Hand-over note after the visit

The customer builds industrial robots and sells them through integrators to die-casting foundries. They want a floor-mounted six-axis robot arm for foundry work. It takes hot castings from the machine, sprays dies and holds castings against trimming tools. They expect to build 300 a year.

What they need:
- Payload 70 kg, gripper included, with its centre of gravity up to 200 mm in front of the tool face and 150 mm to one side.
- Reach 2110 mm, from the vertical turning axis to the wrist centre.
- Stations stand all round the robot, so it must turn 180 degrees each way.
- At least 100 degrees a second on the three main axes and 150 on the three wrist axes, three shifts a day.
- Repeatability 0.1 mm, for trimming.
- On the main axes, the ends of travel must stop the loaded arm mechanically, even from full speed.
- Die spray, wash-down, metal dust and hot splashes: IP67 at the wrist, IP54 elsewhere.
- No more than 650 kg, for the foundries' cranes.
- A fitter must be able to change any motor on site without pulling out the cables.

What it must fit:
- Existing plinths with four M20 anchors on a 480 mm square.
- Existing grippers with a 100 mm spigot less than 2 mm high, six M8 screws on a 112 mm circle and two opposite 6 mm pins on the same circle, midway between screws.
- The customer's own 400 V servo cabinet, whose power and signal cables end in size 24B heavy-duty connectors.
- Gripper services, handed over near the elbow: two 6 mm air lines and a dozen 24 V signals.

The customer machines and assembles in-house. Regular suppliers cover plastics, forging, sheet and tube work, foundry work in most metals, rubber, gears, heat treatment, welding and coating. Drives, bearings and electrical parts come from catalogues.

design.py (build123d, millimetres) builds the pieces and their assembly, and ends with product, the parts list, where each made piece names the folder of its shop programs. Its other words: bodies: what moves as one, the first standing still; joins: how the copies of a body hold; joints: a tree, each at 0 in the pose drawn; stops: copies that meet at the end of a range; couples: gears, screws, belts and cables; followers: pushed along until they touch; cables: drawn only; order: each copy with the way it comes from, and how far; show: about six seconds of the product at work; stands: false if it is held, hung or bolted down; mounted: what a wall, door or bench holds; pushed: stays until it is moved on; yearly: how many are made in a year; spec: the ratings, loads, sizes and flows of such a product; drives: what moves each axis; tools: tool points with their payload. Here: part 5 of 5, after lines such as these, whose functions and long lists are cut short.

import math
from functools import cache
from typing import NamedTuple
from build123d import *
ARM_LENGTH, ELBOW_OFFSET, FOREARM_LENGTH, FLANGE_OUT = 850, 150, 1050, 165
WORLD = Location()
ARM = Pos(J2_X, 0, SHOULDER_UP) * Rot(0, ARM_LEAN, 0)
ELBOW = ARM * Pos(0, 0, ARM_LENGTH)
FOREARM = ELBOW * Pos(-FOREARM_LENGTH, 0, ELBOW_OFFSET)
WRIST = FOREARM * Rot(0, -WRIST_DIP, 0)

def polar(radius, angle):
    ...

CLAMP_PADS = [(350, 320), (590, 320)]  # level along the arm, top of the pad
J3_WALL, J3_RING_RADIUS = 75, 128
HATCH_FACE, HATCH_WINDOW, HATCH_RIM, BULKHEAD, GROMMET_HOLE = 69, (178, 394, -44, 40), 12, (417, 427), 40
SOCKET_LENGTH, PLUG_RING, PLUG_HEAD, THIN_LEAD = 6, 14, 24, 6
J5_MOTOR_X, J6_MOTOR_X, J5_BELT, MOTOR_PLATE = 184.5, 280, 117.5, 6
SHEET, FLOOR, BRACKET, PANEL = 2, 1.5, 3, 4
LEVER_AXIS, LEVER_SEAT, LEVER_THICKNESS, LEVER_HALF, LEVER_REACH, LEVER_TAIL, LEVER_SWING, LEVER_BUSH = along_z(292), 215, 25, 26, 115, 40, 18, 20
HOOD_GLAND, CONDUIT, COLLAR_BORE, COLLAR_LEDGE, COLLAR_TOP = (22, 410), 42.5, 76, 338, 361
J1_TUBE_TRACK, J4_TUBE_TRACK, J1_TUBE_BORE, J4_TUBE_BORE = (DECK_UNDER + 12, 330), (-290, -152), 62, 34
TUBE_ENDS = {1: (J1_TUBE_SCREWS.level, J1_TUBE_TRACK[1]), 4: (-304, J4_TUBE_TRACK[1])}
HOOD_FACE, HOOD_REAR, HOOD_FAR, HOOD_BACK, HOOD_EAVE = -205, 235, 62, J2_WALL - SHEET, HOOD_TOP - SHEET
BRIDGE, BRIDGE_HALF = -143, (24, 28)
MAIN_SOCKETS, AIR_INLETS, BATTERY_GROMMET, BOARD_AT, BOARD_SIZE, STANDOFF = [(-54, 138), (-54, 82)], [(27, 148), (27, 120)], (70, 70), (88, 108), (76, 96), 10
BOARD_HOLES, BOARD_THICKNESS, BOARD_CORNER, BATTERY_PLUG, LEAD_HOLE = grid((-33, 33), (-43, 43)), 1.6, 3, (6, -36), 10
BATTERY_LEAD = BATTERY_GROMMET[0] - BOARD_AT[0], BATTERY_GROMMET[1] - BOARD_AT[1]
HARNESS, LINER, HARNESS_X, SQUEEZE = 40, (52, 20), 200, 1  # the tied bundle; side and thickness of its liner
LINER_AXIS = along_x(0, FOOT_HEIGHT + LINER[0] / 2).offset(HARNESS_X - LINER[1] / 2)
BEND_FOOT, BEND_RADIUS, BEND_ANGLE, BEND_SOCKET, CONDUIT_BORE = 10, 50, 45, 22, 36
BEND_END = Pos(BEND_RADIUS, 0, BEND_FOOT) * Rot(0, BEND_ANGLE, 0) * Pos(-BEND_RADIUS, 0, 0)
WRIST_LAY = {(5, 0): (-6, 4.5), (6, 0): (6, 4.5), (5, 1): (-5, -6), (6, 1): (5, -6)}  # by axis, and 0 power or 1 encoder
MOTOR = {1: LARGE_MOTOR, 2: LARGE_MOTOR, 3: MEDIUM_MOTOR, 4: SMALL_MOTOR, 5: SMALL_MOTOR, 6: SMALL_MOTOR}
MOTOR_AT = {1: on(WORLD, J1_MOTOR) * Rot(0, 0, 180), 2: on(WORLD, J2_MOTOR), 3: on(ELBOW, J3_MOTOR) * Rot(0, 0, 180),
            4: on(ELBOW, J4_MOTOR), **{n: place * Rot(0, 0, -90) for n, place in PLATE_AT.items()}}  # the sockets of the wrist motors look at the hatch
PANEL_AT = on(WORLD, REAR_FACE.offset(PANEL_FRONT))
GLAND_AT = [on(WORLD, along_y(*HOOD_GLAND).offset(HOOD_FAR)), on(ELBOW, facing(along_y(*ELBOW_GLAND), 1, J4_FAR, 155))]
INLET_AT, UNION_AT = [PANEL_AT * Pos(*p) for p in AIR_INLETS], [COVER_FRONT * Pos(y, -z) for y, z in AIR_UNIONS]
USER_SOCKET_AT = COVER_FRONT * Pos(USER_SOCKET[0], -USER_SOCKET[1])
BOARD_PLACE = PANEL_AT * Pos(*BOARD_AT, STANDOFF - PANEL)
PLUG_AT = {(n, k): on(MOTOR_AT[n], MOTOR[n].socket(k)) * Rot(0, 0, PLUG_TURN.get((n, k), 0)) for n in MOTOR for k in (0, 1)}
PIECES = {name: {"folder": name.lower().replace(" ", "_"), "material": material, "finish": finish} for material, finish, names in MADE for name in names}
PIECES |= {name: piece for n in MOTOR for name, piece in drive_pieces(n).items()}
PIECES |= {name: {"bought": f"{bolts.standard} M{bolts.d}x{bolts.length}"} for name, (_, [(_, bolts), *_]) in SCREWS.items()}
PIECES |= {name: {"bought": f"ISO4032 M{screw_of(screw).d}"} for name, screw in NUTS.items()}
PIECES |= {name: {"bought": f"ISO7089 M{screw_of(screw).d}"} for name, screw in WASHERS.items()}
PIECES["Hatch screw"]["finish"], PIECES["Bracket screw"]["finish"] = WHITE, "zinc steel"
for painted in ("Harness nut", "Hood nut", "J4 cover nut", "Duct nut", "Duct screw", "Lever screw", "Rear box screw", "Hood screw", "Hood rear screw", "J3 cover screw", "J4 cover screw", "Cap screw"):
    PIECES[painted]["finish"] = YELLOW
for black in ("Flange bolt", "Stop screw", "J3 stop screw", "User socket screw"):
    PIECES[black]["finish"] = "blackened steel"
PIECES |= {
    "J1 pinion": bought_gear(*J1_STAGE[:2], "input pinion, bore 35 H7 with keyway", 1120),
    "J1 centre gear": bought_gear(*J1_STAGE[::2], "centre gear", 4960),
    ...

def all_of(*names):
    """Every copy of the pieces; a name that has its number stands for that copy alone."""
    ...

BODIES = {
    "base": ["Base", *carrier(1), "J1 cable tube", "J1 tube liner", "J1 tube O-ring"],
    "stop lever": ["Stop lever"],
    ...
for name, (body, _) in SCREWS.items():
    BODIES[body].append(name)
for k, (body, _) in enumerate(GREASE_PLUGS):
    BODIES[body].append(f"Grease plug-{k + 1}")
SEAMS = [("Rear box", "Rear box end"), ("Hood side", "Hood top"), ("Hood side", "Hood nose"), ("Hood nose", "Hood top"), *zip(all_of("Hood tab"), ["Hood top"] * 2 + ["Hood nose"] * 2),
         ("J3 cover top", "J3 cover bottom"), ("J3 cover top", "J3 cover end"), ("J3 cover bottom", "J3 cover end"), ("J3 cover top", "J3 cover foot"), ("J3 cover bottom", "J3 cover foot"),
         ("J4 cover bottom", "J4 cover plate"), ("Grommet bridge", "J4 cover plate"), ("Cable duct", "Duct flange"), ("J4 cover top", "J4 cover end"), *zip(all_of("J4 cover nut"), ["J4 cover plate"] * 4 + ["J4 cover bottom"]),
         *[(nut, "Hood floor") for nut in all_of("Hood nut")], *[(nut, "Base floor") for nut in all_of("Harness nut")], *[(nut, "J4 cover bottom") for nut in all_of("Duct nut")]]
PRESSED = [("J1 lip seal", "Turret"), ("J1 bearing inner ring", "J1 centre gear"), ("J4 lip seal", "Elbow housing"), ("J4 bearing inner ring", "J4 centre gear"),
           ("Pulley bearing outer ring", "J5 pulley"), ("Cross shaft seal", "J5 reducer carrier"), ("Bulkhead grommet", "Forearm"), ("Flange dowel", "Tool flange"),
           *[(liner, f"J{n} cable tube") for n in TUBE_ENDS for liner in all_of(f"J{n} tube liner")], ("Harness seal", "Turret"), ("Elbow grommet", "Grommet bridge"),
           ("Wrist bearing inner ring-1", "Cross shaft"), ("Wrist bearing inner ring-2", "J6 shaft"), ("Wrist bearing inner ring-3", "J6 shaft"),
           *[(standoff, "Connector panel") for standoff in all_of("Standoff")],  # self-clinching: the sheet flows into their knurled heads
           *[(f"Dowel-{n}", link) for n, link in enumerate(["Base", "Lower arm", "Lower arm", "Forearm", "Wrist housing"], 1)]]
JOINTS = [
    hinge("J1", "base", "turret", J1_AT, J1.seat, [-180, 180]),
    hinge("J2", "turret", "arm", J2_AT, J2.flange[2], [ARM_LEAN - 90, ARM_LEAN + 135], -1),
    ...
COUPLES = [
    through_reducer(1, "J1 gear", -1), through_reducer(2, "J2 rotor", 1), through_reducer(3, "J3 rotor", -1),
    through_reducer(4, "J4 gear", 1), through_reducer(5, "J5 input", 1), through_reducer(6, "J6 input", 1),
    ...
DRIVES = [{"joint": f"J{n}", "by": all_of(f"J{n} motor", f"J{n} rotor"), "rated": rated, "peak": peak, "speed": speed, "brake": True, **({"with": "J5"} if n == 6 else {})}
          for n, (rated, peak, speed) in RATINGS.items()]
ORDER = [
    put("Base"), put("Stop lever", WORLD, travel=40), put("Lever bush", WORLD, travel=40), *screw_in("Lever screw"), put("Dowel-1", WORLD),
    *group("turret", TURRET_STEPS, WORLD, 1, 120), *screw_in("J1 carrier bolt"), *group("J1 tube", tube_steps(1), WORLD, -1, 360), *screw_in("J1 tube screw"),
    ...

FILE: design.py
# ---------------------------------------------------------------- cables
# The harness is pulled in after the drives, before the clamps, the hatch and the covers go on. Its crimped contacts are then snapped into the plugs.
# The wrist motors are plugged in through the hatch, where the plugs' rings stand 20 under its face.
# Rails, all from the cabinet, whose two-channel stop button opens the drive contactor and drops the brakes:
#   400 V three-phase PWM from six servo drivers, through the power socket. Rated / peak: J1, J2 17 / 32 A on 4 x 4 mm2;
#     J3 9.4 / 24 A on 4 x 1.5 mm2; J4, J5, J6 3.6 / 9 A on 4 x 0.75 mm2. Each has its earth core and screen, and ends in an M23 (J1 to J3) or M17 plug.
#   24 V 5 A from the six brake outputs, as a pair in each motor's power cable (1.2 A for J1 and J2, 0.8 A for J3, 0.4 A for the others).
#   5 V 1.5 A from the drivers' encoder inputs, through the signal socket; each encoder cable also has a data pair, a thermistor pair and a battery pair, and ends in an M12 plug.
#   3.6 V 1 mA from the battery board, through the signal socket's insert to the six battery pairs.
#   24 V 3 A of the user's inputs and outputs, from the signal socket to the user socket; two 6 mm air tubes run beside them.
FRAME_OF = {"base": WORLD, "turret": WORLD, "arm": ARM, "elbow": ELBOW, "forearm": FOREARM}


def station(body, point, direction, frame=None):
    frame = frame or FRAME_OF[body]
    return body, (frame * Pos(*point)).position, ((frame * Pos(*direction)).position - frame.position).normalized()


def stations(body, *rows):
    return [station(body, row[:3], row[3:]) for row in rows]


def beside(route, place):
    """A route's stations, moved aside to one place (across, up) in the bundle."""
    moved, last = [], route[0][2]
    across = last.cross(Vector(0, 0, 1)).normalized()
    side = across * place[0] + across.cross(last) * place[1]
    for body, point, direction in route:
        if last.cross(direction).length > 1e-6:
            side = side.rotate(Axis((0, 0, 0), last.cross(direction)), last.get_angle(direction))
        moved.append((body, point + side, direction))
        last = direction
    return moved


def cable(d, finish, route):
    return {"d": d, "finish": finish, "through": [[body, [round(v, 2) for v in point], [round(v, 4) for v in direction]] for body, point, direction in route]}


# Where each lead lies in the tied bundle of the base, and in the conduit, which it fills by 54 %: (axis, 0 power or 1 encoder), then the user's leads
RISER_LAY = {(1, 0): (-12.5, -0.5), (2, 0): (6, -11), (3, 0): (3, 3), (4, 0): (-5.5, 10), (5, 0): (6, 13.5), (6, 0): (13, 6.5), (1, 1): (-12.5, -11), (2, 1): (-6, -10), (3, 1): (-3.5, -16),
             (4, 1): (-2.5, -4.5), (5, 1): (17, -0.5), (6, 1): (15.5, -6.5), "signals": (-1.5, 16.5), "air 1": (-13.5, 10), "air 2": (11, -1.5)}
CONDUIT_LAY = {(3, 0): (6, -7), (4, 0): (-10, -1.5), (5, 0): (-0.5, 2.5), (6, 0): (9.5, 3.5), (3, 1): (-7.5, -9.5), (4, 1): (-3, -5.5), (5, 1): (-1.5, -12), (6, 1): (5.5, 10.5),
               "signals": (0, 12), "air 1": (-10.5, 6.5), "air 2": (-6, 10.5)}
# A loose loop under the dome gives the twist of J1 a metre of harness between the clamp and the turret.
HARNESS_Z = LINER_AXIS.origin.Z
RISER = [*stations("base", *[(x, y, HARNESS_Z, *heading, 0) for x, y, *heading in ((HARNESS_X + 14, 0, -1, 0), (HARNESS_X - 14, 0, -1, 0), (-60, 140, -1, 0), (-160, 70, 0, -1), (-88, 0, 1, 0))],
                   (0, 0, TUBE_ENDS[1][0] - 3, 0, 0, 1)), *stations("turret", (0, 0, COLLAR_LEDGE, 0, 0, 1), (0, 0, COLLAR_TOP - 5, 0, 0, 1))]
CONDUIT_ROUTE = [
    *stations("turret", (HOOD_GLAND[0], HOOD_FAR + 30, HOOD_GLAND[1], 0, 1, 0), (HOOD_GLAND[0], 180, HOOD_GLAND[1] - 2, 0, 1, -0.05), (-105, 316, 380, -1, 0.25, -0.05), (-216, 330, 422, -1, 0.05, 1.3)),
    *stations("arm", *[(0, top + CONDUIT / 2, z + end, 0, 0, 1) for z, top in CLAMP_PADS for end in (-20, 20)]),
    *stations("elbow", (-20, 316, 0, -0.4, -0.15, 0.9), (-120, 300, 122, -0.7, -0.5, 0.5), (-166, 208, 158, 0.15, -1, 0.15)),
    station("elbow", (0, 0, BEND_SOCKET), (0, 0, -1), GLAND_AT[1] * BEND_END),
]
UPPER_ROUTE = [*stations("turret", (HOOD_GLAND[0], HOOD_FAR - 14, HOOD_GLAND[1], 0, 1, 0)), *CONDUIT_ROUTE, station("elbow", (0, 0, 0), (0, 0, -1), GLAND_AT[1] * BEND_END),
               *[station("elbow", (0, 0, level), (0, 0, -1), GLAND_AT[1]) for level in (BEND_FOOT, -14)]]
# A loose turn in the forearm takes up the twist of J4, between the elbow's grommet and the bulkhead's.
ROLL_ROUTE = [*stations("elbow", (BRIDGE + SHEET + 6, 0, ELBOW_OFFSET, -1, 0, 0), (J4_TUBE_TRACK[1], 0, ELBOW_OFFSET, -1, 0, 0)),
              *stations("forearm", (734, 0, 0, -1, 0, 0), *[(710 - 48 * k, *polar(28, 90 * k), -48, *polar(40, 90 * k + 90)) for k in range(1, 5)])]
# In the J4 cover the power leads bend in wide arcs from the conduit's fitting to the J4 motor and to the grommet.
COVER_BEND = {4: (-99, 7, 174, 0.4, -0.9, -0.3), 5: (-102, 12, 166, -0.4, -0.8, -0.5), 6: (-108, 16, 167, -0.5, -0.6, -0.6)}
BULKHEAD_ROUTE = stations("forearm", (BULKHEAD[1] + 8, 0, 0, -1, 0, 0), (BULKHEAD[0] - 10, 0, 0, -1, 0, 0))


def trunk(lead):
    """A lead's way up the base and, unless it ends in the turret, through the conduit."""
    return beside(RISER, RISER_LAY[lead]) + (beside(UPPER_ROUTE, CONDUIT_LAY[lead]) if lead in CONDUIT_LAY else [])


def from_socket(k, x):
    return station("base", (MAIN_SOCKETS[k][0] + x, MAIN_SOCKETS[k][1], -12), (0, 0, -1), PANEL_AT)


def to_plug(n, k):
    return station(["turret", "elbow", "forearm"][(n - 1) // 2], (0, 0, 0), (0, 0, -1), PLUG_AT[n, k] * MOTOR[n].plugs[k].outlet)


def motor_cable(n, k):
    """The power and brake cable (k = 0) or the encoder cable (1) of a motor."""
    side = 1 - 2 * k
    roll = [spot for route in (ROLL_ROUTE, BULKHEAD_ROUTE) for spot in beside(route, WRIST_LAY[n, k])] if n > 4 else []
    bend = stations("elbow", COVER_BEND[n]) if n > 3 and not k else []
    x, y, z = MOTOR[n].sockets[k]
    tail = {1: [station("turret", (104, y, z + 58), (0, 0, -1), MOTOR_AT[1])],
            2: stations("turret", (-50, -90, 470 - side * 20, -0.5, -1, 0.6)),
            3: stations("elbow", (-66, -5, 112, 0, -0.2, -1), (-68, -14, 77, -0.1, -0.4, -1), (-82, -60, y, 0, -1, 0), (-83, J3_WALL + z + 37, y, 0, -1, 0)),
            5: stations("forearm", (J6_MOTOR_X + 30, -30 if k else -18, x + PLUG_HEAD, -1, 0, 0))}.get(n, [])
    return cable(MOTOR[n].plugs[k].lead, "green rubber" if k else "orange rubber", [from_socket(k, 17 * n - 60), *trunk((n, k)), *bend, *roll, *tail, to_plug(n, k)])


def user_cable(lead, start, lane, end, finish):
    over_motor = stations("elbow", (lane, -10, 209, 0, -1, 0), (lane, -96, 209, 0, -1, 0))
    return cable(THIN_LEAD, finish, [start, *trunk(lead), *over_motor, end])


CABLES = [
    *[motor_cable(n, k) for n in MOTOR for k in (0, 1)],
    cable(CONDUIT, "black rubber", CONDUIT_ROUTE),
    user_cable("signals", from_socket(1, 51), -78, station("elbow", (0, 0, -14), (0, 0, 1), USER_SOCKET_AT), "grey rubber"),
    *[user_cable(f"air {k + 1}", station("base", (0, 0, -12), (0, 0, -1), INLET_AT[k]), lane, station("elbow", (0, 0, -12), (0, 0, 1), UNION_AT[k]), "blue plastic") for k, lane in enumerate((-85, -92))],
    cable(4, "red plastic", [station("base", (*BATTERY_PLUG, 8), (0, 0, 1), BOARD_PLACE), station("base", (*BATTERY_LEAD, 8), (0, 0, -1), BOARD_PLACE), station("base", (*BATTERY_GROMMET, -14), (0, 0, -1), PANEL_AT),
                             station("base", (MAIN_SOCKETS[1][0] + 46, MAIN_SOCKETS[1][1] - 8, -12), (0, 0, 1), PANEL_AT)]),
]

product = {
    "name": "Six-axis foundry robot, 70 kg, 2110 mm",
    "yearly": 300,
    "pieces": PIECES,
    "bodies": {body: all_of(*names) for body, names in BODIES.items()},
    "joins": [[*all_of(*pair), kind] for kind, pairs in (("weld", SEAMS), ("press", PRESSED), ("glue", [("Harness liner", "Harness clamp")])) for pair in pairs],
    "joints": JOINTS,
    "couples": COUPLES,
    "followers": [{"joint": "stop lever", "between": ["Stop lever-1", "Turret-1"], "pushed": True}],
    "stops": [{"joint": "stop lever", "at": side * LEVER_SWING, "between": ["Stop lever-1", "Base-1"]} for side in (1, -1)],
    "drives": DRIVES,
    "tools": [{"on": "Tool flange-1", "at": list((WRIST * Pos(-FLANGE_OUT, 0, 0)).position), "payload_kg": 70}],
    "cables": CABLES,
    "order": ORDER,
    "show": [{"move": {"J1": 25, "J2": 65, "J3": -15, "J5": -50}, "seconds": 1.3},
             {"move": {"J2": 30, "J3": 25, "J5": -55, "J6": 90}, "seconds": 0.9},
             {"move": {"J1": -80, "J2": 70, "J3": 0, "J5": 20, "J6": -180}, "seconds": 1.6},
             {"move": {"J4": 120, "J5": -90, "J6": 200}, "seconds": 1.4},
             {"move": {"J1": 0, "J2": 0, "J3": 0, "J4": 0, "J5": 0, "J6": 0}, "seconds": 1.5}],
    "stands": False,
    "mounted": ["Base-1"],
    "spec": {"grams": 540000},
}
